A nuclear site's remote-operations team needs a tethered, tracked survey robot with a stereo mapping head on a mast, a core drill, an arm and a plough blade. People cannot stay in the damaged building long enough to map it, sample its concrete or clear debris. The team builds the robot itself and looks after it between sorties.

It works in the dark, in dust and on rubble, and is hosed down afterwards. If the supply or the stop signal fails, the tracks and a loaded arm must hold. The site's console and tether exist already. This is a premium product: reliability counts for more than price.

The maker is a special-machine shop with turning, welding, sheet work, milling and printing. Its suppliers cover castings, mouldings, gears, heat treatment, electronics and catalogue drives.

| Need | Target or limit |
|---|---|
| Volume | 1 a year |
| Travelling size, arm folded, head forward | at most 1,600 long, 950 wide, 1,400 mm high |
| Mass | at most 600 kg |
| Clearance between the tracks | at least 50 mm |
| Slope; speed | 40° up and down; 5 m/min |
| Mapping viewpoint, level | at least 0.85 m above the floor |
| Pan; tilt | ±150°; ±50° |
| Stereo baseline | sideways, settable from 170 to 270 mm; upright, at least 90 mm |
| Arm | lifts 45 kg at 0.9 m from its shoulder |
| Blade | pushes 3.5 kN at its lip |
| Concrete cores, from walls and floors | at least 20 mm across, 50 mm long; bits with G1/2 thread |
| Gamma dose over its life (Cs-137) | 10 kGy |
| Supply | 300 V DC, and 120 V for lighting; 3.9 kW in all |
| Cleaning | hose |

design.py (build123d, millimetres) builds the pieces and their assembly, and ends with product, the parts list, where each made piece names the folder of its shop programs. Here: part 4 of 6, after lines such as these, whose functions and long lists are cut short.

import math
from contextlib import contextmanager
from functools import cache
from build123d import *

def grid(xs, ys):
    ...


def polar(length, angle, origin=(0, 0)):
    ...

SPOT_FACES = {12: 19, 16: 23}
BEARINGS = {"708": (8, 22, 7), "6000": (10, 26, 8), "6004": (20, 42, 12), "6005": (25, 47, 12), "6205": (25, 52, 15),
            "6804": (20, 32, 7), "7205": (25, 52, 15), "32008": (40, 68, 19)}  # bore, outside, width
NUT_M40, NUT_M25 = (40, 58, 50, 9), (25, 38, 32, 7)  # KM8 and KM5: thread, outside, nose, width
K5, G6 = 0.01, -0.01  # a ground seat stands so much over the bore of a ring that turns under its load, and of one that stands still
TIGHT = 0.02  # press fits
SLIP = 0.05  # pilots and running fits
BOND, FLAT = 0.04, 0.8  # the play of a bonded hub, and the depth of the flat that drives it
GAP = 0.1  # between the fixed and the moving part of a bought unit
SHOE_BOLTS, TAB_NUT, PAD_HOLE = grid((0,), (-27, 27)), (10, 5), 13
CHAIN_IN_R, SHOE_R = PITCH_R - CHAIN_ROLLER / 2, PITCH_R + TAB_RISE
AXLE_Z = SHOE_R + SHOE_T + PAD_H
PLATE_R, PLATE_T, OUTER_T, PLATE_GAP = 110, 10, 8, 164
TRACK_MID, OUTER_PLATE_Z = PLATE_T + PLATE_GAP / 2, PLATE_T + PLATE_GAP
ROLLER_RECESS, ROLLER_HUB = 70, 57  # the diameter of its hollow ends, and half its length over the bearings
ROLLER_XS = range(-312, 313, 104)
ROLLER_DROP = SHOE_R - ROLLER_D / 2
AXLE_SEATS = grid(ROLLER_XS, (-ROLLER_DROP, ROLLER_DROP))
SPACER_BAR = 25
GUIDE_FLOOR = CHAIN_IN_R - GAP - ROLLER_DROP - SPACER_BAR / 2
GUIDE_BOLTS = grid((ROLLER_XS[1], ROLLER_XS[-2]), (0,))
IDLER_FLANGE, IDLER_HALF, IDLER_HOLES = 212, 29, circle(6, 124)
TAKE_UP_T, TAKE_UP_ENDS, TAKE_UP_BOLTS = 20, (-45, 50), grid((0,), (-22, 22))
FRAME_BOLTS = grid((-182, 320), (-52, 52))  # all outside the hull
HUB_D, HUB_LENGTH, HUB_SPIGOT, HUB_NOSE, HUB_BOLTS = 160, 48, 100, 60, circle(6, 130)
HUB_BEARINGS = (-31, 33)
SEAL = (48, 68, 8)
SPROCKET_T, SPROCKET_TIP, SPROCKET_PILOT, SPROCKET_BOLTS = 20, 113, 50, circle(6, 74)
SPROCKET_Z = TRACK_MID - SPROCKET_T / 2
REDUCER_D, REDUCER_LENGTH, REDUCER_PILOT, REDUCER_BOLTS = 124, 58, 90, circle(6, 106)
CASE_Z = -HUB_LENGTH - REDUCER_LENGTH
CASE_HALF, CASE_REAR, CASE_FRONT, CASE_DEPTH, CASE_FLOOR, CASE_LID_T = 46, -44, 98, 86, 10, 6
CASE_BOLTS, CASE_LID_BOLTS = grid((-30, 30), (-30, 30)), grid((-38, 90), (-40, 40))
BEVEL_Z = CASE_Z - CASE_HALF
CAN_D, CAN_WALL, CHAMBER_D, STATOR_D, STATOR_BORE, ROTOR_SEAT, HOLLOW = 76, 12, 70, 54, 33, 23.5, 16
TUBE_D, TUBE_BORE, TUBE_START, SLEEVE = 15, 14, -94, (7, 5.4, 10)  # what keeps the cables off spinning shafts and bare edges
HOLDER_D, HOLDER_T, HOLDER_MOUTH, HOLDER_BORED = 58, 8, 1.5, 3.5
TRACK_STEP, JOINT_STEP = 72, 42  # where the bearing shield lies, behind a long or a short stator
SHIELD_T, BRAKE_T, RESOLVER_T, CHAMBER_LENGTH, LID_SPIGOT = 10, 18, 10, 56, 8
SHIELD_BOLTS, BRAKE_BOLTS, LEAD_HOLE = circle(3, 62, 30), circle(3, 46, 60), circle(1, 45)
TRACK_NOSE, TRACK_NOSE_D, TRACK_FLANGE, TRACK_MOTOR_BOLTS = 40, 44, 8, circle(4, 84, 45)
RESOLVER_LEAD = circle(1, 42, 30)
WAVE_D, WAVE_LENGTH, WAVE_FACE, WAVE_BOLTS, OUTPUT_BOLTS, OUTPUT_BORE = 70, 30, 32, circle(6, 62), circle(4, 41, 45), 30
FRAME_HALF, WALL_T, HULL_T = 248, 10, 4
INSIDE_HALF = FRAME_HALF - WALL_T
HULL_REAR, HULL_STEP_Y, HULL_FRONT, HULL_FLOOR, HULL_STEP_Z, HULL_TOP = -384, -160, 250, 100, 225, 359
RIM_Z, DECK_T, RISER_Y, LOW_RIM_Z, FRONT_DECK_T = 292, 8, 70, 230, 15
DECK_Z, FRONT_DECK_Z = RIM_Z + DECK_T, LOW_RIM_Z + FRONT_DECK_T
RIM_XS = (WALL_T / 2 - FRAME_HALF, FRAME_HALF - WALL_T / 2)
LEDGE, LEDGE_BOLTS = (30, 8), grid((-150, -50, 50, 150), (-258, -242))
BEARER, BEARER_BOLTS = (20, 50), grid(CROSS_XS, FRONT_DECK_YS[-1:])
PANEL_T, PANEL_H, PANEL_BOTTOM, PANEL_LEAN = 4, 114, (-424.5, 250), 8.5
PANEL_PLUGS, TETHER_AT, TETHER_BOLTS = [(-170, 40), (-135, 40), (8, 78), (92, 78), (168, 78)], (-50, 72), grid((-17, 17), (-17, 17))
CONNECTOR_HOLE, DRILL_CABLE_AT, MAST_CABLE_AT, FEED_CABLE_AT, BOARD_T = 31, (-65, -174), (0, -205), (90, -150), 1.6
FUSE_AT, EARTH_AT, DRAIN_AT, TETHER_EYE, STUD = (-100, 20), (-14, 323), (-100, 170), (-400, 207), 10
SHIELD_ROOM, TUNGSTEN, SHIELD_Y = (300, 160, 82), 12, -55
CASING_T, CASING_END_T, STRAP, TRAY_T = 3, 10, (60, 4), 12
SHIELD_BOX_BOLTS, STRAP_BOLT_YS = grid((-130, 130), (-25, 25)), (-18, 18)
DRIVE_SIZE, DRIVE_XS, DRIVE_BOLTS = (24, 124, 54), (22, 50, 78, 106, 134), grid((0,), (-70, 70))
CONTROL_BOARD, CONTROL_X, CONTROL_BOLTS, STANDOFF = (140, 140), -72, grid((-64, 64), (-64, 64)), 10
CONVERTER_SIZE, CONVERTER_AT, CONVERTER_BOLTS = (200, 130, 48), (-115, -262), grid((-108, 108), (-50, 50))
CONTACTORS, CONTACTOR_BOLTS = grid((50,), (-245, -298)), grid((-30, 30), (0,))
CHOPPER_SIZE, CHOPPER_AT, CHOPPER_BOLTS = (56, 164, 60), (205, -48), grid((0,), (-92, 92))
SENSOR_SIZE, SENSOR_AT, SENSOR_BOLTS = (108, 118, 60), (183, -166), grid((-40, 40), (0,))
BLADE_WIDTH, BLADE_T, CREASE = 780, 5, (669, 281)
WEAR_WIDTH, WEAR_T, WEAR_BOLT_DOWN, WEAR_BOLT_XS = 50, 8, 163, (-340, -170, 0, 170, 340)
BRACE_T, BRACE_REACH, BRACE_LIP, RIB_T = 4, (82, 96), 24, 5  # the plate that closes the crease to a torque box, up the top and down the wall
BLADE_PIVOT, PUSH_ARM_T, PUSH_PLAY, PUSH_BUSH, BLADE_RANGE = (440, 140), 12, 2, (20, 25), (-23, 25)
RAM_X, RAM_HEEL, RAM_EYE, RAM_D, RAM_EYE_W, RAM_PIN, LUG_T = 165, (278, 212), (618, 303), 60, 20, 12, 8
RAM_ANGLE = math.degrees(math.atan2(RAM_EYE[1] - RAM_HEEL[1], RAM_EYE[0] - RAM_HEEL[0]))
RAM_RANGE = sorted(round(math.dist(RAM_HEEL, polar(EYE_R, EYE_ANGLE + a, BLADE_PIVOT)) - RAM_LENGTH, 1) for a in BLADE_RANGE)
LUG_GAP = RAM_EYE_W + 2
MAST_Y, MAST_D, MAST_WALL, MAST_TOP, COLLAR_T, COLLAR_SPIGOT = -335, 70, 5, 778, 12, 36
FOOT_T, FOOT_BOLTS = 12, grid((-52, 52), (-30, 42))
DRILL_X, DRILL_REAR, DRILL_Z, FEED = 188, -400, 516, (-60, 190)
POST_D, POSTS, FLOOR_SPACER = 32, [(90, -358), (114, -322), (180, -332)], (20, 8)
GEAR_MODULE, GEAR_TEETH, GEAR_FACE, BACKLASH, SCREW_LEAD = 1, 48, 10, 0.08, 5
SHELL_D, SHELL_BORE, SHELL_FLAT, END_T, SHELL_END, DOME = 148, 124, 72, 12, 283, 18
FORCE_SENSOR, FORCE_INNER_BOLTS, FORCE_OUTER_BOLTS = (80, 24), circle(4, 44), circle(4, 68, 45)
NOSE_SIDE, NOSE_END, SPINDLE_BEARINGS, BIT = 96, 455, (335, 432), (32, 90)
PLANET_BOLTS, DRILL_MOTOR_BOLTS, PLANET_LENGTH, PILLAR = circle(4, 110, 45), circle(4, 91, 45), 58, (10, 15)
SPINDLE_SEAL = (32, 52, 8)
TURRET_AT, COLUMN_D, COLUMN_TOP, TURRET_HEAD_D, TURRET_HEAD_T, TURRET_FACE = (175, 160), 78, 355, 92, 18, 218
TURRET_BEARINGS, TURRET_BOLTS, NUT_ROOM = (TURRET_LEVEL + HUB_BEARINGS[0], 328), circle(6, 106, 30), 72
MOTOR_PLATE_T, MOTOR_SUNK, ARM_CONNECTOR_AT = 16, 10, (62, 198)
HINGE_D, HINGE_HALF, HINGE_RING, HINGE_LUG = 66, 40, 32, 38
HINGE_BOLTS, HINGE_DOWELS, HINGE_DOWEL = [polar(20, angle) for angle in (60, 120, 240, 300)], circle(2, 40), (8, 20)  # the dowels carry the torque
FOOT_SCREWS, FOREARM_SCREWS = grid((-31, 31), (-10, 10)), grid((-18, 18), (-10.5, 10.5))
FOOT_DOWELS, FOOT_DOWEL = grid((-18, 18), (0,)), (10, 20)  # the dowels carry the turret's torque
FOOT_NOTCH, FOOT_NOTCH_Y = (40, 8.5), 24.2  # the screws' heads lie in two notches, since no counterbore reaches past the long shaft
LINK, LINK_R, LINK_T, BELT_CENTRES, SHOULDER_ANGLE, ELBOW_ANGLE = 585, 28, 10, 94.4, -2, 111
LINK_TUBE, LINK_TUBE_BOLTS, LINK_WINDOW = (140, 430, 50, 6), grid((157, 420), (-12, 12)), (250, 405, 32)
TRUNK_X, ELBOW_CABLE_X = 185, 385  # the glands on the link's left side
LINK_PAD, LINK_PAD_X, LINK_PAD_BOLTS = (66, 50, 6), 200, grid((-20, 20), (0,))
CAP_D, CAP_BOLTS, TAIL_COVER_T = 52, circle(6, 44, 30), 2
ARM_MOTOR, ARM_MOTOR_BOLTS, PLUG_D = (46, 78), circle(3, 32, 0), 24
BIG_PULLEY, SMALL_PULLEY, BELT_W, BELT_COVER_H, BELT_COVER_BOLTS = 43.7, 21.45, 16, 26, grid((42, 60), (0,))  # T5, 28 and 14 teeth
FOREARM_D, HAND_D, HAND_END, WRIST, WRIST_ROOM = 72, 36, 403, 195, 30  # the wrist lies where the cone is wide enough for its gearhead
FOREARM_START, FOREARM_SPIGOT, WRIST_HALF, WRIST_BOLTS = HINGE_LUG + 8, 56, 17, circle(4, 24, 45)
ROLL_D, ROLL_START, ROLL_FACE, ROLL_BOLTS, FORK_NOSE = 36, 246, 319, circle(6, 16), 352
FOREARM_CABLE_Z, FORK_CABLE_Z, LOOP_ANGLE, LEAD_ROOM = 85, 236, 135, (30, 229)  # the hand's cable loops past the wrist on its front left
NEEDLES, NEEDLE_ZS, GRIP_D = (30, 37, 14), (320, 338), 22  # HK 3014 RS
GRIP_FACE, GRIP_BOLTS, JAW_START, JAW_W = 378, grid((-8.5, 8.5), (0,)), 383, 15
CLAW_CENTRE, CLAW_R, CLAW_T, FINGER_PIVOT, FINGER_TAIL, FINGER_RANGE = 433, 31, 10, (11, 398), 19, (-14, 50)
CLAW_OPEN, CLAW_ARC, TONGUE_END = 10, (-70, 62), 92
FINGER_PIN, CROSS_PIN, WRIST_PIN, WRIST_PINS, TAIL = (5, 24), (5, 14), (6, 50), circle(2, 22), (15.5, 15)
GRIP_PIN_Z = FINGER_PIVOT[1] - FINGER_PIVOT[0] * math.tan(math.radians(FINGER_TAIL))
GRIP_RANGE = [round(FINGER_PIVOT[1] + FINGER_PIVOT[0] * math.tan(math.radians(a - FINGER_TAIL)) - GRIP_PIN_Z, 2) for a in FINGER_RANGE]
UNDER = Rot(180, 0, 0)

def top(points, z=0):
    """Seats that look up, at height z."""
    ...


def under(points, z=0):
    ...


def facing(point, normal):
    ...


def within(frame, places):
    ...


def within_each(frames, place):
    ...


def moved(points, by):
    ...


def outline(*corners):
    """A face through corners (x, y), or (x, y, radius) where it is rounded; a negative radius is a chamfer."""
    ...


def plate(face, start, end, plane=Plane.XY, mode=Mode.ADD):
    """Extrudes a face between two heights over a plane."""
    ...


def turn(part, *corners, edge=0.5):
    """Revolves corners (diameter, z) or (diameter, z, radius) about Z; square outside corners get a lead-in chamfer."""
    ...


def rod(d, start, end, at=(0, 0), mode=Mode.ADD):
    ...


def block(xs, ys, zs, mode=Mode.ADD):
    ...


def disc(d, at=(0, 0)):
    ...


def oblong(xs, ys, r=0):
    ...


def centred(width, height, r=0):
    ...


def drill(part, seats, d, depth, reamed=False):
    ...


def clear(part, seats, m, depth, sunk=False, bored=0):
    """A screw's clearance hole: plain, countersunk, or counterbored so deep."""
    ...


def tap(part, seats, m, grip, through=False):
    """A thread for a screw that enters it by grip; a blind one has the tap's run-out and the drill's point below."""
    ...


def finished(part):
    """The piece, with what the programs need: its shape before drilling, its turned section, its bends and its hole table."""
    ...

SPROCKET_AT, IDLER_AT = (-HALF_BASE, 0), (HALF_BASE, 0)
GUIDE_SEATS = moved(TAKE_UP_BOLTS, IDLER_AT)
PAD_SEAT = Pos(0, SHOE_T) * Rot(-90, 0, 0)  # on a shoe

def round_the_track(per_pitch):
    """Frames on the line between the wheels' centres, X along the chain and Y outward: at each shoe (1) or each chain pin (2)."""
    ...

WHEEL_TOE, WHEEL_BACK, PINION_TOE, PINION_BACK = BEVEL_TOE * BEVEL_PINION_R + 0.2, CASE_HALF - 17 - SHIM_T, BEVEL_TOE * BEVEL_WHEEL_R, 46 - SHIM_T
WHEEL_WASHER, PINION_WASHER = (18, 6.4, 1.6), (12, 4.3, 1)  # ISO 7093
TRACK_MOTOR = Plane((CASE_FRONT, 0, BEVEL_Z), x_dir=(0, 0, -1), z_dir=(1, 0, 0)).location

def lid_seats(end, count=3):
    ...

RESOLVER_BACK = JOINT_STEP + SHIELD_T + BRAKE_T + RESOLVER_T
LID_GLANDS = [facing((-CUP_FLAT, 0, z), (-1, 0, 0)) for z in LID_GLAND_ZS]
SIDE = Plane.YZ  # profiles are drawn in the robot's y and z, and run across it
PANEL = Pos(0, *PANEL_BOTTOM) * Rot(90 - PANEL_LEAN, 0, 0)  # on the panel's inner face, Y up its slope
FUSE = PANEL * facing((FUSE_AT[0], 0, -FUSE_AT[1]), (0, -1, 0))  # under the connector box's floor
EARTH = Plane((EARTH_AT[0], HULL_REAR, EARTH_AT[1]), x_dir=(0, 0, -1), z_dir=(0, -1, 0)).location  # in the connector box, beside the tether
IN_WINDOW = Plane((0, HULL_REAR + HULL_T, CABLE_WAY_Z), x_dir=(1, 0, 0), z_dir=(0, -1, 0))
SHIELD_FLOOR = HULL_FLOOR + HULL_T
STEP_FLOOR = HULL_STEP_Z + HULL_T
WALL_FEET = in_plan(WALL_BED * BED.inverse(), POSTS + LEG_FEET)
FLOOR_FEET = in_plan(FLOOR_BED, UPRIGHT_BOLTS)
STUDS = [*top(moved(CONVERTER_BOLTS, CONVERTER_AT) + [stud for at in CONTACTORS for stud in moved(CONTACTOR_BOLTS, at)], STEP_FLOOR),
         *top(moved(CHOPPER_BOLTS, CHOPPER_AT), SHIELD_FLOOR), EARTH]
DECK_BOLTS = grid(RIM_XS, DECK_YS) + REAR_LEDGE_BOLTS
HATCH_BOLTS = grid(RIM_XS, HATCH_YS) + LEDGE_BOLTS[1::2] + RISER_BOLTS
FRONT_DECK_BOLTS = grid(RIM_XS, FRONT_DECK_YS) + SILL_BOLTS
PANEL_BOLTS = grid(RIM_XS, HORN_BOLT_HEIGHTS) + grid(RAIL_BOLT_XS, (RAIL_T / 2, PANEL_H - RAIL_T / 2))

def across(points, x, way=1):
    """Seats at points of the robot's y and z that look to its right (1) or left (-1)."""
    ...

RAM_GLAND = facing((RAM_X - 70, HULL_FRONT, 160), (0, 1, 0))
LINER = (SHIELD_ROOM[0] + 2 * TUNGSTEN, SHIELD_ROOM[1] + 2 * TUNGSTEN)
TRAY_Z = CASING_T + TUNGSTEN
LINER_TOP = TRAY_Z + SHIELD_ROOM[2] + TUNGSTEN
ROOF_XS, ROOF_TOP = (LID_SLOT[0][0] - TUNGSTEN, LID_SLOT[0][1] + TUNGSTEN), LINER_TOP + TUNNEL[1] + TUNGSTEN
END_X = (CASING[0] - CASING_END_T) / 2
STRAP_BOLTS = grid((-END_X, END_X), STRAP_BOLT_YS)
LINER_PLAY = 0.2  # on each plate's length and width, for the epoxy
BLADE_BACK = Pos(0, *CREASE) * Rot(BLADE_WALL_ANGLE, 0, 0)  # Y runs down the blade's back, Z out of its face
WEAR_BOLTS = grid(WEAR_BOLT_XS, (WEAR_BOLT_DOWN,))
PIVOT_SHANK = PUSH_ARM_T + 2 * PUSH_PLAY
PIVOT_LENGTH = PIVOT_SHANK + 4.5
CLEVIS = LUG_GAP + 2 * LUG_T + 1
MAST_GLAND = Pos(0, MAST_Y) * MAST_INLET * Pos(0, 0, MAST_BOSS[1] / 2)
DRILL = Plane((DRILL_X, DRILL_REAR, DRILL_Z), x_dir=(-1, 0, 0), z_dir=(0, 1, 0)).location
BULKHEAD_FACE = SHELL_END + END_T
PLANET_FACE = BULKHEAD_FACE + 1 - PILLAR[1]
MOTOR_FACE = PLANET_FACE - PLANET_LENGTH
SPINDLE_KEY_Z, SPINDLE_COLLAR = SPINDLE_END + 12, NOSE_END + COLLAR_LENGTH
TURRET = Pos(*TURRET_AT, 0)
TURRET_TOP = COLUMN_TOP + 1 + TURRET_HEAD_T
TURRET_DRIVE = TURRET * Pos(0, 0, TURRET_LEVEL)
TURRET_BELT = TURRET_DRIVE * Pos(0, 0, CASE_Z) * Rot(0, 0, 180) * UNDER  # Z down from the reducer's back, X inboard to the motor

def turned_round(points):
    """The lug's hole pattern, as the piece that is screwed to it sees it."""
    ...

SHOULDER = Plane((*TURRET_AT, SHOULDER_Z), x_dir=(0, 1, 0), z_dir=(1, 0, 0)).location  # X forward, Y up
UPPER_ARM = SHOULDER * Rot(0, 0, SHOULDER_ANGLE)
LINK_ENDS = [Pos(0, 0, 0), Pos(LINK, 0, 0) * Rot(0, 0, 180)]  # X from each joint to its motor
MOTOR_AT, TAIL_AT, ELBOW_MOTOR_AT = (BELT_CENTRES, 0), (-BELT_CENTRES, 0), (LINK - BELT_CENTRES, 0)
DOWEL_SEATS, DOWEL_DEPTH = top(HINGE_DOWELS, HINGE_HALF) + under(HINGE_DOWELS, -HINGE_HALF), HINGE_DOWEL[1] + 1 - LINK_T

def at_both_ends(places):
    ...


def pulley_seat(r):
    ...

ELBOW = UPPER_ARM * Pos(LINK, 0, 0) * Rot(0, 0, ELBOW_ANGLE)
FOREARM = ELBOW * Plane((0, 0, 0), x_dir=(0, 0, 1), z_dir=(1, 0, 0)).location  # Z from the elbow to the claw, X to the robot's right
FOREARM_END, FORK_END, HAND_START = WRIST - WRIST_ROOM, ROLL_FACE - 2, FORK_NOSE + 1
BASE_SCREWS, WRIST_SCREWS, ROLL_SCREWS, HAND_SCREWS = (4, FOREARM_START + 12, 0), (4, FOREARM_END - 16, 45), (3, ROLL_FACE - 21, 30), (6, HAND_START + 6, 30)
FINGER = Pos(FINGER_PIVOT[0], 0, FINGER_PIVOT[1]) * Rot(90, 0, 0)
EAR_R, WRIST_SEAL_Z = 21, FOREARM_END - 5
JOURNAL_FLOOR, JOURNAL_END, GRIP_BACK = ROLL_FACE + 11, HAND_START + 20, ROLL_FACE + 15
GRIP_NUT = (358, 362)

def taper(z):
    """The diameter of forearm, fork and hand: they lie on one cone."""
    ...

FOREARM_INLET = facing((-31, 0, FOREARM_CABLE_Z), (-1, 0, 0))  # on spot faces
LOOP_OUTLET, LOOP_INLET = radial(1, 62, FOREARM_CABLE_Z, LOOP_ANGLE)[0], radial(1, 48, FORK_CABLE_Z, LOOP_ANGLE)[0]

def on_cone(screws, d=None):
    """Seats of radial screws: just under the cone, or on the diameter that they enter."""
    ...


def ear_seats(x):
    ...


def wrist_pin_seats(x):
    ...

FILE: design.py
@cache
def make_wrist_fork():
    """Two pins through both ears carry the torque; they are driven out from either side. Two needle bearings in its nose take the hand's moment off the roll drive,
    and close it; the hand's cable comes in by a gland, behind that drive."""
    root, seat, (room, floor), reach = WRIST + WRIST_ROOM, NEEDLES[1] - TIGHT, LEAD_ROOM, WRIST_HALF + 10.5
    with BuildPart() as fork:
        turn(fork, (0, WRIST - EAR_R), (taper(WRIST - EAR_R), WRIST - EAR_R, 0), (taper(FORK_NOSE), FORK_NOSE), (seat, FORK_NOSE), (seat, NEEDLE_ZS[0]), (ROLL_D + SLIP, NEEDLE_ZS[0], 0),
             (ROLL_D + SLIP, ROLL_START), (room, ROLL_START, 0), (room, floor), (0, floor))
        block((-WRIST_HALF, WRIST_HALF), (-30, 30), (FOREARM_END, root), Mode.SUBTRACT)
        plate(oblong((-30, 30), (FOREARM_END, root)) - oblong((-EAR_R, EAR_R), (WRIST - EAR_R, FORK_END), EAR_R), -30, 30, SIDE, Mode.SUBTRACT)
        clear(fork, ear_seats(WRIST_HALF + 12), 4, 12, bored=7)
        clear(fork, on_cone(ROLL_SCREWS), 3, 5.5, sunk=True)
        drill(fork, wrist_pin_seats(reach), WRIST_PIN[0] - TIGHT, 2 * reach, reamed=True)
        drill(fork, [LOOP_INLET * Pos(0, 0, 3)], SPOT_FACES[12], 3)
        tap(fork, [LOOP_INLET], 12, 11, through=True)
    return finished(fork)


@cache
def make_roll_drive():
    with BuildPart() as drive:
        turn(drive, (0, ROLL_START), (ROLL_D, ROLL_START), (ROLL_D, FORK_END), (25 + GAP, FORK_END), (25 + GAP, ROLL_FACE - 12), (0, ROLL_FACE - 12), edge=0)
        tap(drive, on_cone(ROLL_SCREWS, ROLL_D), 3, 5)
    return finished(drive)


@cache
def make_roll_output():
    with BuildPart() as output:
        rod(25, ROLL_FACE - 12 + GAP, ROLL_FACE)
        tap(output, top(ROLL_BOLTS, ROLL_FACE), 3, 6)
    return finished(output)


@cache
def make_hand_base():
    """A hardened journal: it runs in the fork's needle bearings, and houses the grip actuator."""
    journal, bore = NEEDLES[0] + G6, GRIP_D + 0.5
    with BuildPart() as base:
        turn(base, (SLEEVE[0], ROLL_FACE), (journal, ROLL_FACE, -1), (journal, JOURNAL_END), (bore, JOURNAL_END), (bore, JOURNAL_FLOOR, 0.5), (SLEEVE[0], JOURNAL_FLOOR, 0))
        clear(base, under(ROLL_BOLTS, ROLL_FACE), 3, JOURNAL_FLOOR - ROLL_FACE)
        tap(base, on_cone(HAND_SCREWS, journal), 3, 4, through=True)
    return finished(base)


def through_the_jaw(points):
    return [facing((x, taper(z) / 2 + 0.5, z), (0, 1, 0)) for x, z in points]


@cache
def make_hand():
    with BuildPart() as hand:
        socket = NEEDLES[0] + BOND
        turn(hand, (socket, HAND_START), (taper(HAND_START), HAND_START), (HAND_D, HAND_END), (9, HAND_END), (9, GRIP_FACE, 0), (GRIP_D + 0.2, GRIP_FACE),
             (GRIP_D + 0.2, JOURNAL_END), (socket, JOURNAL_END))
        block((-30, 30), (-JAW_W / 2 - GAP, JAW_W / 2 + GAP), (JAW_START, HAND_END), Mode.SUBTRACT)
        clear(hand, on_cone(HAND_SCREWS), 3, 6, sunk=True)
        clear(hand, top(GRIP_BOLTS, JAW_START), 3, JAW_START - GRIP_FACE)
        drill(hand, through_the_jaw([FINGER_PIVOT, (-FINGER_PIVOT[0], FINGER_PIVOT[1])]), FINGER_PIN[0] - TIGHT, HAND_D + 2, reamed=True)
        drill(hand, through_the_jaw([(0, GRIP_PIN_Z)]), CROSS_PIN[0] + 0.5, 12)  # the cross pin goes in here
    return finished(hand)


@cache
def make_grip_actuator():
    with BuildPart() as actuator:
        rod(GRIP_D, GRIP_BACK, GRIP_FACE)
        plate(centred(9 + GAP, 9 + GAP), GRIP_NUT[0] + GRIP_RANGE[0], GRIP_NUT[1] + GRIP_RANGE[1], mode=Mode.SUBTRACT)
        rod(8 + GAP, GRIP_NUT[1], GRIP_FACE, mode=Mode.SUBTRACT)
        tap(actuator, top(GRIP_BOLTS, GRIP_FACE), 3, 5)
    return finished(actuator)


@cache
def make_grip_rod():
    with BuildPart() as ram:
        plate(centred(9, 9), *GRIP_NUT)
        rod(8, GRIP_NUT[1], GRIP_FACE + 2)
        plate(disc(8) & centred(8, 5.8), GRIP_FACE + 2, GRIP_PIN_Z + 5)
        drill(ram, [facing((0, 4, GRIP_PIN_Z), (0, 1, 0))], CROSS_PIN[0] - TIGHT, 8)
    return ram.part


@cache
def make_finger():
    """A hardened claw on a hub. Its forked tail lies on one side, and takes the actuator's cross pin; the tongue at its tip lies on that side too, and crosses the other finger's."""
    opened = Rot(0, 0, -CLAW_OPEN) * Pos(-FINGER_PIVOT[0], CLAW_CENTRE - FINGER_PIVOT[1])

    def band(end):
        return opened * ((disc(2 * CLAW_R) - disc(2 * (CLAW_R - CLAW_T))) & outline((0, 0), polar(60, CLAW_ARC[0]), polar(90, 0), polar(60, end)))

    hub, (reach, width), slot = oblong((-5.5, 5.5), (-5.5, 15), 5.5), TAIL, (CROSS_PIN[0] + GAP) / 2
    claw, hook = (offset(offset((band(end) + hub).faces()[0], 3.2), -3.2) for end in (CLAW_ARC[1], TONGUE_END))
    prongs = oblong((-width / 2, 2 * reach), (-width / 2, width / 2), width / 2) & disc(2 * reach)
    rearward = Rot(0, 0, 180 + FINGER_TAIL)
    tail = offset(offset((hook + rearward * prongs).faces()[0], 2), -2) - rearward * oblong((8, 2 * reach), (-slot, slot), slot)
    with BuildPart() as finger:
        plate(claw, -JAW_W / 2, JAW_W / 2)
        plate(tail, 3.1, JAW_W / 2)
        drill(finger, top([(0, 0)], JAW_W / 2), FINGER_PIN[0] + 0.03, JAW_W, reamed=True)
    return finished(finger)


# ---------------------------------------------------------------- assembly plan
# Each call places copies, gives them to a body, and adds the step that brings them in.
# Every screw and bearing nut is set with threadlocker, which also seals through threads. Decks and panel lie on gaskets; small lids, flanges and sunk heads are bedded in flange sealant.
# "glue" is retaining compound on round seats, and epoxy under mirrors, tungsten plates, the drive tray and the terminal block. Ball bearings are sealed and greased for life.
PLACES, BODIES, JOINS, JOINTS, COUPLES, DRIVES, STEPS = {}, {"frame": []}, [], [], [], [], [[]]
UP, DOWN, RIGHT, LEFT, AHEAD, ASTERN = (0, 0, 1), (0, 0, -1), (1, 0, 0), (-1, 0, 0), (0, 1, 0), (0, -1, 0)
HOME, ARM_ASIDE = Pos(0, 0, 0), {"turret": -90}
SCREW_KINDS = {"Cap": "ISO4762", "Button": "ISO7380", "Sunk": "ISO10642", "Set": "ISO4026", "Hex": "ISO4017"}


def point(frame, *at):
    return [round(v, 3) for v in (frame * Pos(*at or (0, 0, 0))).position]


def heading(frame, way=UP):
    return [round(v, 5) + 0 for v in (frame * Pos(*way)).position - frame.position]


def place(piece, at, body):
    PLACES.setdefault(piece, []).append(at)
    BODIES.setdefault(body, []).append(f"{piece}-{len(PLACES[piece])}")
    return BODIES[body][-1]


def join(copy, **joins):
    JOINS.extend([copy, other, kind] for kind, others in joins.items() for other in ([others] if isinstance(others, str) else others))


def bring(copies, at, way=UP, travel=250):
    """The step that brings copies in from a way of the frame at."""
    STEPS[-1].append({"put": copies, "from": heading(at, way), "travel": travel})


def fit(piece, at, body="frame", way=UP, travel=250, **joins):
    copy = place(piece, at, body)
    bring([copy], at, way, travel)
    join(copy, **joins)
    return copy


def fit_all(piece, places, body="frame", way=UP, travel=60, **joins):
    """Copies that come from the same side go in together."""
    copies, sides = [place(piece, at, body) for at in places], {}
    for copy, at in zip(copies, places):
        sides.setdefault(tuple(heading(at, way)), (at, []))[1].append(copy)
        join(copy, **joins)
    for at, together in sides.values():
        bring(together, at, way, travel)
    return copies


def wind(piece, at, body="frame"):
    STEPS[-1].append({"put": [place(piece, at, body)], "in_place": "wound"})
    return BODIES[body][-1]


def fit_leaded(piece, lead, at, body, way=UP, travel=250):
    """A brass skin that is poured full of lead on the bench. way: its open side, from which the melt comes."""
    with aside(f"{piece} {len(PLACES.get(piece, ())) + 1}".lower(), at, travel=travel):
        skin = fit(piece, at, body)
        fit(lead, at, body, way, 40, solder=skin)
    return skin


def screw(size, frame, seats, body="frame"):
    kind, thread = size.split()
    return fit_all(f"{kind} screw {thread}", within(frame, seats), body, travel=float(thread.split("x")[1]) + 15)


def nut(m, frame, seats, body="frame"):
    return fit_all(f"Nut M{m}", within(frame, seats), body, travel=20)


def fit_unit(at, parts, way=UP, travel=250):
    """The parts of one bought unit, each with its body."""
    copies = [place(piece, at, body) for piece, body in parts.items()]
    bring(copies, at, way, travel)
    return copies


def fit_bearing(number, at, housing, outer_body, inner_body, way=UP):
    """Returns the inner ring, for its shaft."""
    outer, inner = fit_unit(at, {f"Bearing {number} outer ring": outer_body, f"Bearing {number} inner ring": inner_body}, way)
    join(outer, press=housing)
    return inner


@contextmanager
def aside(name, at=HOME, way=UP, travel=250):
    """What is fitted inside is built on the bench, and then comes in as one."""
    STEPS.append([])
    yield
    steps = STEPS.pop()
    STEPS[-1].append({"group": name, "steps": steps})
    bring([f"@{name}"], at, way, travel)


def joint(name, on, at, way=UP, kind="hinge", moves=None, **more):
    JOINTS.append({"name": name, "type": kind, "on": on, "moves": moves or name, "at": point(at), "axis": heading(at, way), **more})


def reduce(follows, drive, ratio, between):
    COUPLES.append({"follows": follows, "drive": drive, "ratio": ratio, "between": between, "unit": True})


def power(name, by, rated, peak, speed, brake=True):
    DRIVES.append({"joint": name, "by": by, "rated": rated, "peak": peak, "speed": speed, "brake": brake})


def key_seat(d, z):
    return Plane((d / 2, 0, z), x_dir=(0, 1, 0), z_dir=(1, 0, 0)).location


def build_cartridge(at, can_piece, body, rotor):
    """Can, frameless motor, two bearings, brake and resolver. Returns the shaft, and the motor's two parts."""
    track = can_piece == "Track motor can"
    size, step, nose = ("Long", TRACK_STEP, TRACK_NOSE) if track else ("Short", JOINT_STEP, 0)
    back = step + SHIELD_T
    can = fit(can_piece, at, body)
    front = fit_bearing("6804", at * Pos(0, 0, -nose), can, body, rotor, DOWN)
    stator = fit(f"{size} stator", at, body, glue=can)
    with aside(rotor, at):
        shaft = fit("Track motor shaft" if track else "Hollow shaft", at, rotor, press=front)
        magnets = fit(f"{size} rotor", at * Pos(0, 0, CAN_WALL), rotor, glue=shaft)
    shield = fit("Bearing shield", at * Pos(0, 0, step), body)
    fit("Lead sleeve", at * Pos(*LEAD_HOLE[0], step), body, travel=80, press=shield)
    screw("Cap M4x20", at, top(SHIELD_BOLTS, back), body)
    join(fit_bearing("6804", at * Pos(0, 0, back - BEARINGS["6804"][2]), shield, body, rotor), press=shaft)
    join(fit_unit(at * Pos(0, 0, back), {"Brake magnet": body, "Brake disc": rotor})[1], glue=shaft)
    join(fit_unit(at * Pos(0, 0, back + BRAKE_T), {"Resolver stator": body, "Resolver rotor": rotor})[1], glue=shaft)
    if can_piece == "Pan can":
        with aside("cable tube", at):
            holder = fit("Tube holder", at * Pos(0, 0, RESOLVER_BACK), body)
            fit("Lead sleeve", at * Pos(*LEAD_HOLE[0], RESOLVER_BACK), body, travel=80, press=holder)
            fit("Cable tube", at, body, DOWN, glue=holder)
        screw("Cap M3x40", at, top(BRAKE_BOLTS, RESOLVER_BACK + HOLDER_T - HOLDER_BORED), body)
    elif track:
        lid = at * Pos(0, 0, back + BRAKE_T + RESOLVER_T)
        cover = fit("Resolver cover", lid, body)
        fit_all("Lead sleeve", within(lid, top(LEAD_HOLE + RESOLVER_LEAD)), body, press=cover)
        screw("Cap M3x40", lid, top(BRAKE_BOLTS, HOLDER_T - HOLDER_BORED), body)
    else:
        screw("Cap M3x35", at, top(BRAKE_BOLTS, back + BRAKE_T + RESOLVER_T), body)
    joint(rotor, body, at)
    return shaft, [stator, magnets]


def build_wave_joint(name, at, can_piece, body, output_body, speed):
    shaft, motor = build_cartridge(at, can_piece, body, f"{name} rotor")
    _, output, generator = fit_unit(at, {"Wave reducer case": body, "Wave reducer output": output_body, "Wave generator": f"{name} rotor"}, DOWN)
    join(generator, glue=shaft)
    screw("Cap M4x35", at, under(WAVE_BOLTS, 5 - WAVE_LENGTH), body)
    reduce(f"{name} rotor", name, 160, [generator, output])
    power(name, motor, 50, 120, speed)


def build_wheel(name, at, piece, stem, number, half, way):
    with aside(name, at, way):
        wheel = fit(piece, at, name)
        fit(f"{stem} axle", at)
        for end in (at, at * UNDER):
            fit_bearing(number, end * Pos(0, 0, half - BEARINGS[number][2]), wheel, name, "frame")
            fit(f"{stem} sleeve", end * Pos(0, 0, half), travel=80)
    joint(name, "frame", at, DOWN)
    return wheel


def build_track_drive(side, at):
    """Z runs outward through the sprocket."""
    track, gear, rotor = f"{side} track", f"{side} bevel wheel", f"{side} track rotor"
    inner, outer = HUB_BEARINGS
    hub = fit("Hub", at)
    ring = fit_bearing("32008", at * Pos(0, 0, outer), hub, "frame", track)
    fit("Shaft seal", at * Pos(0, 0, HUB_NOSE - SEAL[2]), press=hub)
    shaft = fit("Sprocket shaft", at, track, press=ring)
    join(fit_bearing("32008", at * Pos(0, 0, inner), hub, "frame", track, DOWN), press=shaft)
    fit("Lock nut M40", at * Pos(0, 0, inner - NUT_M40[3]), track, DOWN)
    _, output, intake = fit_unit(at, {"Track reducer case": "frame", "Track reducer output": track, "Track reducer input": gear}, DOWN)
    screw("Cap M8x65", at, under(REDUCER_BOLTS, CASE_Z + 9))
    fit("Gear case", at, way=DOWN)
    screw("Cap M6x20", at, under(CASE_BOLTS, CASE_Z - CASE_FLOOR))
    apex = at * Pos(0, 0, BEVEL_Z)
    fit("Wheel shim", apex * Pos(0, 0, WHEEL_BACK), gear, DOWN)
    wheel = fit("Bevel wheel", apex, gear, DOWN)
    fit("Wheel washer", apex * Pos(0, 0, WHEEL_TOE) * UNDER, gear)
    screw("Cap M6x12", apex, under([(0, 0)], WHEEL_TOE - WHEEL_WASHER[2]), gear)
    motor_at, end = at * TRACK_MOTOR, TRACK_STEP + CHAMBER_LENGTH
    with aside(f"{side} track motor", motor_at):
        _, motor = build_cartridge(motor_at, "Track motor can", "frame", rotor)
        apex = motor_at * Pos(0, 0, -CASE_FRONT)
        fit("Pinion shim", apex * Pos(0, 0, PINION_BACK), rotor, DOWN)
        pinion = fit("Bevel pinion", apex, rotor, DOWN)
        fit("Pinion washer", apex * Pos(0, 0, PINION_TOE) * UNDER, rotor)
        screw("Cap M4x10", apex, under([(0, 0)], PINION_TOE - PINION_WASHER[2]), rotor)
        fit("Track motor lid", motor_at * Pos(0, 0, end))
        screw("Sunk M3x8", motor_at, lid_seats(end))
    screw("Cap M4x16", motor_at, top(TRACK_MOTOR_BOLTS, TRACK_FLANGE))
    fit_all("Gland", within(motor_at * Pos(0, 0, end), LID_GLANDS), travel=20)
    fit("Gear case lid", at * Pos(0, 0, CASE_Z - CASE_DEPTH), way=DOWN)
    screw("Sunk M4x12", at, under(CASE_LID_BOLTS, CASE_Z - CASE_DEPTH - CASE_LID_T))
    joint(gear, "frame", at)
    reduce(gear, track, 108, [intake, output])
    reduce(rotor, gear, 3, [pinion, wheel])
    power(track, motor, 245, 600, 55)


def track_frame(way):
    return Plane((way * FRAME_HALF, 0, AXLE_Z), x_dir=AHEAD, z_dir=(way, 0, 0)).location

def build_track(side, way):
    unit, run = track_frame(way), Pos(way * (FRAME_HALF + TRACK_MID), 0, AXLE_Z) * Plane.YZ.location
    track, drive, front = f"{side} track", unit * Pos(*SPROCKET_AT), run * Pos(*IDLER_AT)
    with aside(f"{side} track unit", unit, travel=400):
        fit("Inner plate", unit)
        with aside(f"{side} track drive", drive, DOWN):
            build_track_drive(side, drive)
        screw("Cap M8x20", drive, top(HUB_BOLTS, PLATE_T))
        sprocket = fit("Sprocket", drive * Pos(0, 0, SPROCKET_Z), track)
        screw("Cap M10x35", drive, top(SPROCKET_BOLTS, SPROCKET_Z + SPROCKET_T), track)
        with aside(f"{side} running gear", unit):
            fit("Outer plate", unit * Pos(0, 0, OUTER_PLATE_Z))
            inboard = (0, 0, -way)
            for k, x in enumerate(ROLLER_XS, 1):
                build_wheel(f"{side} roller {k}", run * Pos(x, -ROLLER_DROP), "Road roller", "Roller", "6004", ROLLER_HUB, inboard)
            fit_all("Track spacer", within(run, top(grid(ROLLER_XS, (ROLLER_DROP,)))), way=inboard, travel=250)
            fit("Take-up guide", front * Pos(0, 0, way * (PLATE_GAP - TAKE_UP_T) / 2), way=inboard)
            screw("Sunk M8x20", unit, top(AXLE_SEATS + GUIDE_SEATS, OUTER_PLATE_Z + OUTER_T))
            idler = build_wheel(f"{side} idler", front, "Idler", "Idler", "6205", IDLER_HALF, inboard)
            fit("Take-up guide", front * Pos(0, 0, -way * (PLATE_GAP - TAKE_UP_T) / 2), way=inboard)
            screw("Cap M10x70", front, [facing((TAKE_UP_ENDS[1], 0, z * (PLATE_GAP - TAKE_UP_T) / 2), RIGHT) for z in (-1, 1)])
            guide = run * Pos(0, ROLLER_DROP + SPACER_BAR / 2) * Rot(-90, 0, 0)
            fit("Chain guide", guide)
            screw("Sunk M6x20", guide, top(GUIDE_BOLTS, GUIDE_FLOOR))
        screw("Sunk M8x20", unit, under(AXLE_SEATS + GUIDE_SEATS))
        chain, seats = wind("Chain", run), within(run, within_each(round_the_track(1), Pos(0, SHOE_R)))
        for k, seat in enumerate(seats, 1):
            with aside(f"{side} shoe {k}", seat, AHEAD, 60):
                fit("Pad", seat * PAD_SEAT, travel=30, overmould=fit("Shoe", seat))
        screw("Button M6x10", HOME, [seat * PAD_SEAT * bolt for seat in seats for bolt in top(SHOE_BOLTS)])
    screw("Cap M10x20", HOME, across(moved(FRAME_BOLTS, (0, AXLE_Z)), way * INSIDE_HALF, -way))
    joint(track, "frame", run * Pos(*SPROCKET_AT), DOWN)
    COUPLES.append({"follows": f"{side} idler", "drive": track, "between": [idler, sprocket], "belt": chain})


LUG_XS = [RAM_X + way * (LUG_GAP + LUG_T) / 2 for way in (1, -1)]
RAM = Pos(RAM_X, *RAM_HEEL) * Rot(RAM_ANGLE - 90, 0, 0)


def weld_frame():
    """Continuous TIG fillets, so that the hull can be hosed down; long seams are back-stepped from the middle. The studs stand in holes, and are seal-welded from outside."""
    hull = fit("Hull", HOME)
    walls = [fit("Side wall", Pos(x, 0, 0), way=(math.copysign(1, x), 0, 0), weld=hull) for x in RIM_XS]
    riser = fit("Riser", HOME, weld=walls)
    fit("Sill", HOME, weld=[riser, *walls])
    fit("Rear ledge", HOME, weld=[hull, *walls])
    for rail in ("Floor rail", "Roof rail"):
        fit(rail, PANEL, weld=[hull, *walls])
    fit("Bearer", HOME, weld=[hull, *walls])
    fit_all("Hull lug", top(grid(LUG_XS, (0,))), way=AHEAD, weld=hull)
    fit("Tether eye", HOME, way=DOWN, travel=60, weld=hull)
    fit_all("Weld stud", STUDS, weld=hull)
    fit("Gland", RAM_GLAND, travel=40)
    fit("Bonded seal", Pos(*DRAIN_AT, HULL_FLOOR) * UNDER, travel=20)
    screw("Cap M8x10", HOME, under([DRAIN_AT], HULL_FLOOR - 1))
    wind("Edge trim", IN_WINDOW.location)


def fit_board(piece, at, bolts, body="frame"):
    fit_all("Standoff", within(at, top(bolts)), body)
    fit(piece, at * Pos(0, 0, STANDOFF), body)
    screw("Cap M3x6", at, top(bolts, STANDOFF + BOARD_T), body)


def fit_connector(piece, at):
    fit(piece, at)
    screw("Cap M4x12", at, top(TETHER_BOLTS, 4))


def build_shield_box(box):
    floor, tray, lid = (box * Pos(0, 0, z) for z in (TRAY_Z, TRAY_Z + TRAY_T, LINER_TOP - TUNGSTEN))
    base = fit("Shield base", box)
    sides = fit_all("Shield side", within(box, top([(0, way * (LINER[1] + CASING_T) / 2) for way in (1, -1)])), weld=base)
    fit_all("Shield end", within(box, top([(-END_X, 0), (END_X, 0)])), travel=150, weld=[base, *sides])
    liner = fit("Tungsten floor", box * Pos(0, 0, CASING_T), glue=base)
    fit_all("Tungsten side", within(floor, top([(0, way * (SHIELD_ROOM[1] + TUNGSTEN - LINER_PLAY) / 2) for way in (1, -1)])), travel=150, glue=liner)
    fit_all("Tungsten end", within(floor, top([(way * (SHIELD_ROOM[0] + TUNGSTEN - LINER_PLAY) / 2, 0) for way in (1, -1)])), travel=150, glue=liner)
    fit("Drive tray", floor, glue=liner)
    for x in DRIVE_XS:
        fit("Spindle drive" if x == DRIVE_XS[0] else "Servo drive", tray * Pos(x, 0))
        screw("Cap M4x10", tray * Pos(x, 0), top(DRIVE_BOLTS, 3))
    fit_board("Control board", tray * Pos(CONTROL_X, 0), CONTROL_BOLTS)
    with aside("tungsten lid"):
        slab = fit("Tungsten lid", lid)
        fit_all("Tungsten strip", within(lid, top([(ROOF_XS[0] + TUNGSTEN / 2, 0), (ROOF_XS[1] - (TUNGSTEN + LINER_PLAY) / 2, 0)], TUNGSTEN)), glue=slab)
    with aside("shield lid"):
        strap = fit("Shield lid", box * Pos(0, 0, ROOF_TOP))
        fit("Tungsten roof", box * Pos(sum(ROOF_XS) / 2, 0, ROOF_TOP - TUNGSTEN), way=DOWN, glue=strap)
    screw("Cap M5x16", box, top(STRAP_BOLTS, ROOF_TOP + STRAP[1]))


def build_electrics():
    box = Pos(0, SHIELD_Y, SHIELD_FLOOR)
    with aside("shield box"):
        build_shield_box(box)
    fit_all("Bonded seal", within(box, under(SHIELD_BOX_BOLTS, -HULL_T)), travel=20)
    screw("Cap M8x30", box, under(SHIELD_BOX_BOLTS, -HULL_T - 1))
    for piece, at, bolts in (("Converter", Pos(*CONVERTER_AT, STEP_FLOOR), CONVERTER_BOLTS), *(("Contactor", Pos(*at, STEP_FLOOR), CONTACTOR_BOLTS) for at in CONTACTORS),
                             ("Brake chopper", Pos(*CHOPPER_AT, SHIELD_FLOOR), CHOPPER_BOLTS)):
        fit(piece, at)
        nut(5, at, top(bolts, 3))
    fit("Earth lug", EARTH, travel=20)
    nut(5, EARTH, top([(0, 0)], 1))
    fit("Fuse holder", FUSE, travel=30)
    with aside("connector panel", PANEL):
        fit("Connector panel", PANEL)
        fit("Tether connector", PANEL * Pos(*TETHER_AT, PANEL_T))
        screw("Cap M4x8", PANEL, top(moved(TETHER_BOLTS, TETHER_AT), PANEL_T + 4))
        fit_all("Plug", within(PANEL, top(PANEL_PLUGS, PANEL_T)))
        fit_all("Backshell", within(PANEL, top(PANEL_PLUGS[2:])), way=DOWN)
        fit("Panel gasket", PANEL, way=DOWN)
    screw("Button M5x12", PANEL, top(PANEL_BOLTS, PANEL_T))


def pin_ram(eye, body):
    at = across([eye], RAM_X - LUG_GAP / 2 - LUG_T, -1)[0]
    pin = fit("Clevis pin", at, body, travel=60)
    fit("Pin clip", at * Pos(0, 0, -CLEVIS - 1.125), body, LEFT, 20, snap=pin)


def build_blade():
    arms_x, end_x = INSIDE_HALF - PIVOT_SHANK / 2, BLADE_WIDTH / 2 - RIB_T
    with aside("blade", way=AHEAD):
        blade = fit("Blade", HOME, "blade")
        arms = fit_all("Push arm", top([(arms_x, 0), (-arms_x, 0)]), "blade", ASTERN, weld=blade)
        fit_all("Blade lug", top(grid(LUG_XS, (0,))), "blade", ASTERN, weld=blade)
        ribs = fit_all("Blade rib", top(grid((-end_x, end_x, -arms_x, arms_x, *LUG_XS), (0,))), "blade", AHEAD, weld=blade)
        fit("Blade brace", HOME, "blade", AHEAD, weld=[blade, *ribs[:2]])
        fit("Wear edge", BLADE_BACK * Pos(0, 0, BLADE_T), "blade")
        screw("Sunk M8x25", BLADE_BACK, top(WEAR_BOLTS, BLADE_T + WEAR_T), "blade")
        nut(8, BLADE_BACK, under(WEAR_BOLTS), "blade")
        pivots = [across([BLADE_PIVOT], way * INSIDE_HALF, -way)[0] for way in (1, -1)]
        for at, arm in zip(pivots, arms):
            fit("Blade bush", at * Pos(0, 0, PUSH_PLAY), "blade", travel=40, press=arm)
    fit_all("Pivot sleeve", pivots, travel=30)
    screw("Cap M10x30", HOME, within_each(pivots, Pos(0, 0, PIVOT_LENGTH)))
    ram = fit_unit(RAM, {"Ram body": "ram", "Ram rod": "ram rod"}, ASTERN)
    pin_ram(RAM_HEEL, "frame")
    pin_ram(RAM_EYE, "blade")
    # "after": the blade rises fully only with the arm swung aside, or lifted.
    joint("blade", "frame", Pos(0, *BLADE_PIVOT), RIGHT, range=list(BLADE_RANGE), after=ARM_ASIDE)
    joint("ram swing", "frame", RAM, RIGHT, moves="ram", range=[-15, 20])
    joint("ram stroke", "ram", RAM, kind="slide", moves="ram rod", range=RAM_RANGE, after=ARM_ASIDE)
    power("ram stroke", ram, 8000, 10000, 6)  # its screw locks itself, and stands as a brake


def build_turret():
    low, high = TURRET_BEARINGS
    pulleys, motor_at = TURRET_BELT * Pos(0, 0, MOTOR_PLATE_T + 1), TURRET_BELT * Pos(*MOTOR_AT)
    fit("Front gasket", Pos(0, 0, LOW_RIM_Z))
    with aside("front deck"):
        fit("Front deck", Pos(0, 0, LOW_RIM_Z))
        housing = fit("Turret housing", TURRET, way=DOWN)
        screw("Sunk M6x25", TURRET, top(TURRET_BOLTS, FRONT_DECK_Z))
        fit_all("Floor spacer", top(FLOOR_FEET, FRONT_DECK_Z))
        screw("Hex M8x50", HOME, top(FLOOR_FEET, FRONT_DECK_Z + FLOOR_SPACER[1]))
        fit_connector("Arm connector", Pos(*ARM_CONNECTOR_AT, FRONT_DECK_Z))
        ring = fit_bearing("32008", TURRET * Pos(0, 0, high), housing, "frame", "turret")
        fit("Shaft seal", TURRET * Pos(0, 0, COLUMN_TOP - SEAL[2]), press=housing)
        with aside("turret shaft"):
            shaft = fit("Turret shaft", TURRET, "turret", press=ring)
            fit_all("Foot dowel", within(TURRET, top(turned_round(FOOT_DOWELS), TURRET_TOP - FOOT_DOWEL[1] / 2)), "turret", press=shaft)
            fit_hinge("shoulder", UPPER_ARM, SHOULDER * Rot(0, 0, -90), "turret", LEFT)
            screw("Cap M8x20", TURRET, under(turned_round(FOOT_SCREWS), COLUMN_TOP + 1 + FOOT_NOTCH[1]), "turret")
        join(fit_bearing("32008", TURRET * Pos(0, 0, low), housing, "frame", "turret", DOWN), press=shaft)
        fit("Lock nut M40", TURRET * Pos(0, 0, low - NUT_M40[3]), "turret", DOWN)
        _, output, intake = fit_unit(TURRET_DRIVE, {"Track reducer case": "frame", "Track reducer output": "turret", "Track reducer input": "turret input"}, DOWN)
        screw("Cap M8x60", TURRET_DRIVE, under(REDUCER_BOLTS, CASE_Z + 9))
        with aside("turret motor", TURRET_BELT):
            fit("Turret motor plate", TURRET_BELT)
            motor = fit_unit(motor_at * Pos(0, 0, MOTOR_SUNK), {"Arm motor": "frame", "Arm motor shaft": "turret motor"}, DOWN)
            screw("Sunk M4x12", motor_at, top(ARM_MOTOR_BOLTS, MOTOR_PLATE_T))
        screw("Cap M6x20", TURRET_BELT, top(CASE_BOLTS, MOTOR_PLATE_T - 6.5))
        big = fit_pulley("Turret pulley", pulleys * Rot(0, 0, 180), 15, "turret input")
        small = fit_pulley("Small pulley", pulleys * Pos(*MOTOR_AT), 8, "turret motor")
        belt = wind("Belt", pulleys * Pos(0, 0, 2))
    screw("Cap M5x25", HOME, top(FRONT_DECK_BOLTS, FRONT_DECK_Z))
    screw("Sunk M5x25", HOME, top(BEARER_BOLTS, FRONT_DECK_Z))
    joint("turret", "frame", TURRET, range=[-90, 90])
    joint("turret input", "frame", TURRET_DRIVE)
    joint("turret motor", "frame", motor_at, DOWN)
    reduce("turret input", "turret", 108, [intake, output])
    COUPLES.append({"follows": "turret motor", "drive": "turret input", "between": [small, big], "belt": belt})
    power("turret", motor, 245, 600, 12)


def fit_hinge(name, case_at, ring_at, ring_body, way):
    """A hinge reducer; way is seen from its ring."""
    case, ring, intake = place("Hinge case", case_at, "upper arm"), place("Hinge ring", ring_at, ring_body), place("Hinge input", case_at, f"{name} input")
    bring([case, ring, intake], ring_at, way)
    fit_all("Hinge dowel", [case_at * seat * Pos(0, 0, -DOWEL_DEPTH) for seat in DOWEL_SEATS], "upper arm", travel=30, press=case)
    joint(f"{name} input", "upper arm", case_at)
    reduce(f"{name} input", name, 250, [intake, case if name == "shoulder" else ring])


def build_hand():
    with aside("hand", FOREARM):
        hand = fit("Hand", FOREARM, "hand")
        actuator = fit_unit(FOREARM, {"Grip actuator": "hand", "Grip rod": "grip"}, DOWN)
        screw("Cap M3x10", FOREARM, top(GRIP_BOLTS, JAW_START), "hand")
        fit("Cross pin", FOREARM * facing((0, -CROSS_PIN[1] / 2, GRIP_PIN_Z), AHEAD), "grip", travel=40, press=actuator[1])
        for name, at in FINGERS.items():
            fit("Finger", at, name, (*polar(1, FINGER_TAIL), 0), 60)
            fit("Finger pin", at * Pos(0, 0, -FINGER_PIN[1] / 2), "hand", travel=50, press=hand)
            joint(name, "hand", at, DOWN, range=list(FINGER_RANGE))
    screw("Sunk M3x8", FOREARM, on_cone(HAND_SCREWS), "hand")
    joint("grip", "hand", FOREARM, kind="slide", range=GRIP_RANGE)
    power("grip", actuator, 600, 600, 3)  # its screw locks itself, and stands as a brake


def build_forearm():
    fit_hinge("elbow", UPPER_ARM * LINK_ENDS[1], ELBOW, "forearm", LEFT)
    fit("Forearm base", FOREARM, "forearm")
    screw("Cap M6x20", FOREARM, top(turned_round(FOREARM_SCREWS), FOREARM_START + 3), "forearm")
    fit("Forearm", FOREARM, "forearm")
    fit("Gland", FOREARM * FOREARM_INLET, "forearm", travel=30)
    fit("Gland M12", FOREARM * LOOP_OUTLET, "forearm", travel=30)
    screw("Sunk M5x16", FOREARM, on_cone(BASE_SCREWS), "forearm")
    power("wrist", fit_unit(FOREARM, {"Wrist drive": "forearm", "Wrist output": "wrist", "Wrist seal": "forearm"})[:2], 110, 140, 15)
    screw("Sunk M4x12", FOREARM, on_cone(WRIST_SCREWS), "forearm")
    fork = fit("Wrist fork", FOREARM, "wrist")
    fit_all("Wrist pin", within(FOREARM, wrist_pin_seats(-WRIST_PIN[1] / 2)), "wrist", press=fork)
    screw("Cap M4x12", FOREARM, ear_seats(WRIST_HALF + 5), "wrist")
    fit("Gland M12", FOREARM * LOOP_INLET, "wrist", travel=30)
    power("wrist roll", fit_unit(FOREARM, {"Roll drive": "wrist", "Roll output": "hand"}), 5, 11, 48)
    screw("Sunk M3x10", FOREARM, on_cone(ROLL_SCREWS), "wrist")
    for z in NEEDLE_ZS:
        fit("Needle bearing", FOREARM * Pos(0, 0, z), "wrist", travel=60, press=fork)
    base = fit("Hand base", FOREARM, "hand")
    fit("Lead sleeve", FOREARM * Pos(0, 0, JOURNAL_FLOOR - SLEEVE[2]), "hand", travel=70, press=base)
    screw("Cap M3x16", FOREARM, top(ROLL_BOLTS, JOURNAL_FLOOR), "hand")
    build_hand()
    joint("wrist", "forearm", FOREARM * Pos(0, 0, WRIST), RIGHT, range=[-90, 90])
    joint("wrist roll", "wrist", FOREARM, moves="hand")


FINGERS = {"right finger": FOREARM * FINGER, "left finger": FOREARM * Rot(0, 0, 180) * FINGER}


def fit_pulley(piece, at, shaft_d, body):
    pulley = fit(piece, at, body, travel=60)
    screw("Set M3x6", at, [pulley_seat(shaft_d / 2 - FLAT + 6)], body)
    return pulley


def build_arm():
    body, right, left = "upper arm", UPPER_ARM * Pos(0, 0, HINGE_HALF), UPPER_ARM * UNDER * Pos(0, 0, HINGE_HALF)
    hinge_seats, motors = at_both_ends(top(HINGE_BOLTS, LINK_T - 6.5)), {}
    with aside("left link plate", left):
        side = fit("Left link plate", left, body)
        fit("Link stud", left * Pos(*TAIL_AT, LINK_T), body, glue=side)
        fit("Link tube", UPPER_ARM, body)
        screw("Sunk M6x16", left, top(LINK_TUBE_BOLTS, LINK_T), body)
        fit("Gland M25", left * Pos(TRUNK_X, 0, LINK_T), body, travel=40)
        fit("Gland", left * Pos(ELBOW_CABLE_X, 0), body, travel=40)
        for name, end, unit in zip(("shoulder", "elbow"), LINK_ENDS, ("Arm motor", "Elbow motor")):
            motors[name] = fit_unit(left * end * Pos(*MOTOR_AT), {unit: body, f"{unit} shaft": f"{name} motor"}, DOWN)
            screw("Cap M4x12", left * end, top(moved(ARM_MOTOR_BOLTS, MOTOR_AT), LINK_T - 4.5), body)
        with aside("forearm", left, DOWN):
            build_forearm()
        screw("Cap M6x16", left, hinge_seats[len(HINGE_BOLTS):], body)
    screw("Cap M6x16", left, hinge_seats[:len(HINGE_BOLTS)], body)
    with aside("right link plate", right):
        side = fit("Right link plate", right, body)
        fit_all("Link stud", within(right, top([TAIL_AT, ELBOW_MOTOR_AT], LINK_T)), body, glue=side)
        fit("Link pad", right * Pos(LINK_PAD_X, 0, LINK_T), body)
        screw("Sunk M4x12", right * Pos(LINK_PAD_X, 0), top(LINK_PAD_BOLTS, LINK_T + LINK_PAD[2]), body)
    screw("Cap M6x16", right, hinge_seats, body)
    screw("Sunk M6x16", right, top(LINK_TUBE_BOLTS, LINK_T), body)
    fit_all("Link cap", within(right, top([(0, 0), MOTOR_AT], LINK_T)), body)
    screw("Button M3x12", right, top(CAP_BOLTS + moved(CAP_BOLTS, MOTOR_AT), LINK_T + 6), body)
    fit("Tail cover", right * Pos(*TAIL_AT, LINK_T), body, travel=30)
    screw("Button M3x8", right, top(moved(CAP_BOLTS, TAIL_AT), LINK_T + TAIL_COVER_T), body)
    for name, end, rated, speed in zip(("shoulder", "elbow"), LINK_ENDS, (600, 360), (6, 10)):
        at = left * end * Pos(0, 0, LINK_T)
        big = fit_pulley("Big pulley", at * Pos(0, 0, 1), 10, f"{name} input")
        small = fit_pulley("Small pulley", at * Pos(*MOTOR_AT, 1), 8, f"{name} motor")
        belt = wind("Belt", at * Pos(0, 0, 3), body)
        fit("Belt cover", at, body, travel=60)
        screw("Sunk M4x35", at, top(BELT_COVER_BOLTS, BELT_COVER_H), body)
        joint(f"{name} motor", body, UPPER_ARM * end * Pos(*MOTOR_AT))
        COUPLES.append({"follows": f"{name} motor", "drive": f"{name} input", "between": [small, big], "belt": belt})
        power(name, motors[name], rated, 700, speed)
    # "after": the controller raises the shoulder past 50 degrees only with the drill parked at the rear of its feed, and lowers it only when it is swung clear of the blade.
    joint("shoulder", "turret", SHOULDER, moves=body, range=[-20, 160], after={**ARM_ASIDE, "feed": FEED[0]})
    joint("elbow", body, ELBOW, moves="forearm", range=[-211, 29], after={**ARM_ASIDE, "feed": FEED[0], "shoulder": 60})


def build_deck():
    """Mast, drill and hatch each come off from above, and unplug."""
    deck = Pos(0, 0, RIM_Z)
    with aside("deck"):
        fit("Ledge", HOME)
        fit("Deck gasket", deck)
        fit("Deck", deck)
        screw("Button M5x16", HOME, top(LEDGE_BOLTS[::2], DECK_Z))
    with aside("hatch"):
        fit("Hatch", deck)
        fit("Sensor package", Pos(*SENSOR_AT, DECK_Z))
        screw("Cap M5x16", deck, under(moved(SENSOR_BOLTS, SENSOR_AT)))
        screw("Set M8x8", HOME, top(WALL_FEET, DECK_Z))
        fit("Plug", Pos(*FEED_CABLE_AT, DECK_Z), travel=60)
        fit_connector("Drill connector", Pos(*DRILL_CABLE_AT, DECK_Z))
        fit_connector("Mast connector", Pos(*MAST_CABLE_AT, DECK_Z))
    screw("Button M5x16", HOME, top(DECK_BOLTS + HATCH_BOLTS, DECK_Z))
    with aside("mast"):
        foot = fit("Mast foot", Pos(0, MAST_Y, DECK_Z))
        mast = fit("Mast", Pos(0, MAST_Y), weld=foot)
        fit("Mast boss", MAST_GLAND, travel=40, weld=mast)
        fit("Gland M20", MAST_GLAND, travel=40)
    screw("Cap M8x20", Pos(0, MAST_Y), top(FOOT_BOLTS, DECK_Z + FOOT_T))


def build_spindle():
    rear, front = SPINDLE_BEARINGS
    head = fit("Spindle head", DRILL, "feed")
    ring = fit_bearing("7205", DRILL * Pos(0, 0, front), head, "feed", "spindle")
    spindle = fit("Spindle", DRILL, "spindle", press=ring)
    fit("Spindle seal", DRILL * Pos(0, 0, NOSE_END - SPINDLE_SEAL[2]), "feed", press=head)
    join(fit_bearing("7205", DRILL * Pos(0, 0, rear), head, "feed", "spindle", DOWN), press=spindle)
    fit("Lock nut M25", DRILL * Pos(0, 0, rear - NUT_M25[3]), "spindle", DOWN)
    fit("Spindle key", DRILL * key_seat(20, SPINDLE_KEY_Z), "spindle", press=spindle)
    fit("Force sensor", DRILL, "feed", DOWN)
    screw("Cap M5x25", DRILL, under(FORCE_OUTER_BOLTS, BULKHEAD_FACE + 7), "feed")
    fit("Bulkhead", DRILL, "feed", DOWN)
    screw("Cap M5x16", DRILL, under(FORCE_INNER_BOLTS, SHELL_END + 5.5), "feed")
    fit_all("Gearhead pillar", within(DRILL, top(PLANET_BOLTS, PLANET_FACE)), "feed", DOWN)
    _, carrier, sun = fit_unit(DRILL, {"Planetary case": "feed", "Planetary carrier": "spindle", "Planetary sun": "drill rotor"}, DOWN)
    screw("Cap M5x35", DRILL, under(PLANET_BOLTS, PLANET_FACE - 8), "feed")
    motor = fit_unit(DRILL * Pos(0, 0, MOTOR_FACE), {"Drill motor": "feed", "Drill motor shaft": "drill rotor"}, DOWN)
    join(motor[1], glue=sun)
    screw("Cap M5x16", DRILL, under(DRILL_MOTOR_BOLTS, MOTOR_FACE - 8), "feed")
    joint("spindle", "feed", DRILL)
    joint("drill rotor", "feed", DRILL)
    reduce("drill rotor", "spindle", 5, [sun, carrier])
    power("spindle", motor, 15, 40, 3600, brake=False)


def fit_gear(at, body, shaft):
    """The key is lowered into the leg's pocket, beside its shaft, and pressed into its seat."""
    seat = at * key_seat(10, GEAR_FACE / 2)
    key = place("Gear key", seat, body)
    STEPS[-1].append({"put": [key], "path": [heading(seat, (0, 0, 4)), heading(at, (0, 0, 30))]})
    join(key, press=shaft)
    return fit("Feed gear", at, body, travel=20, glue=shaft)
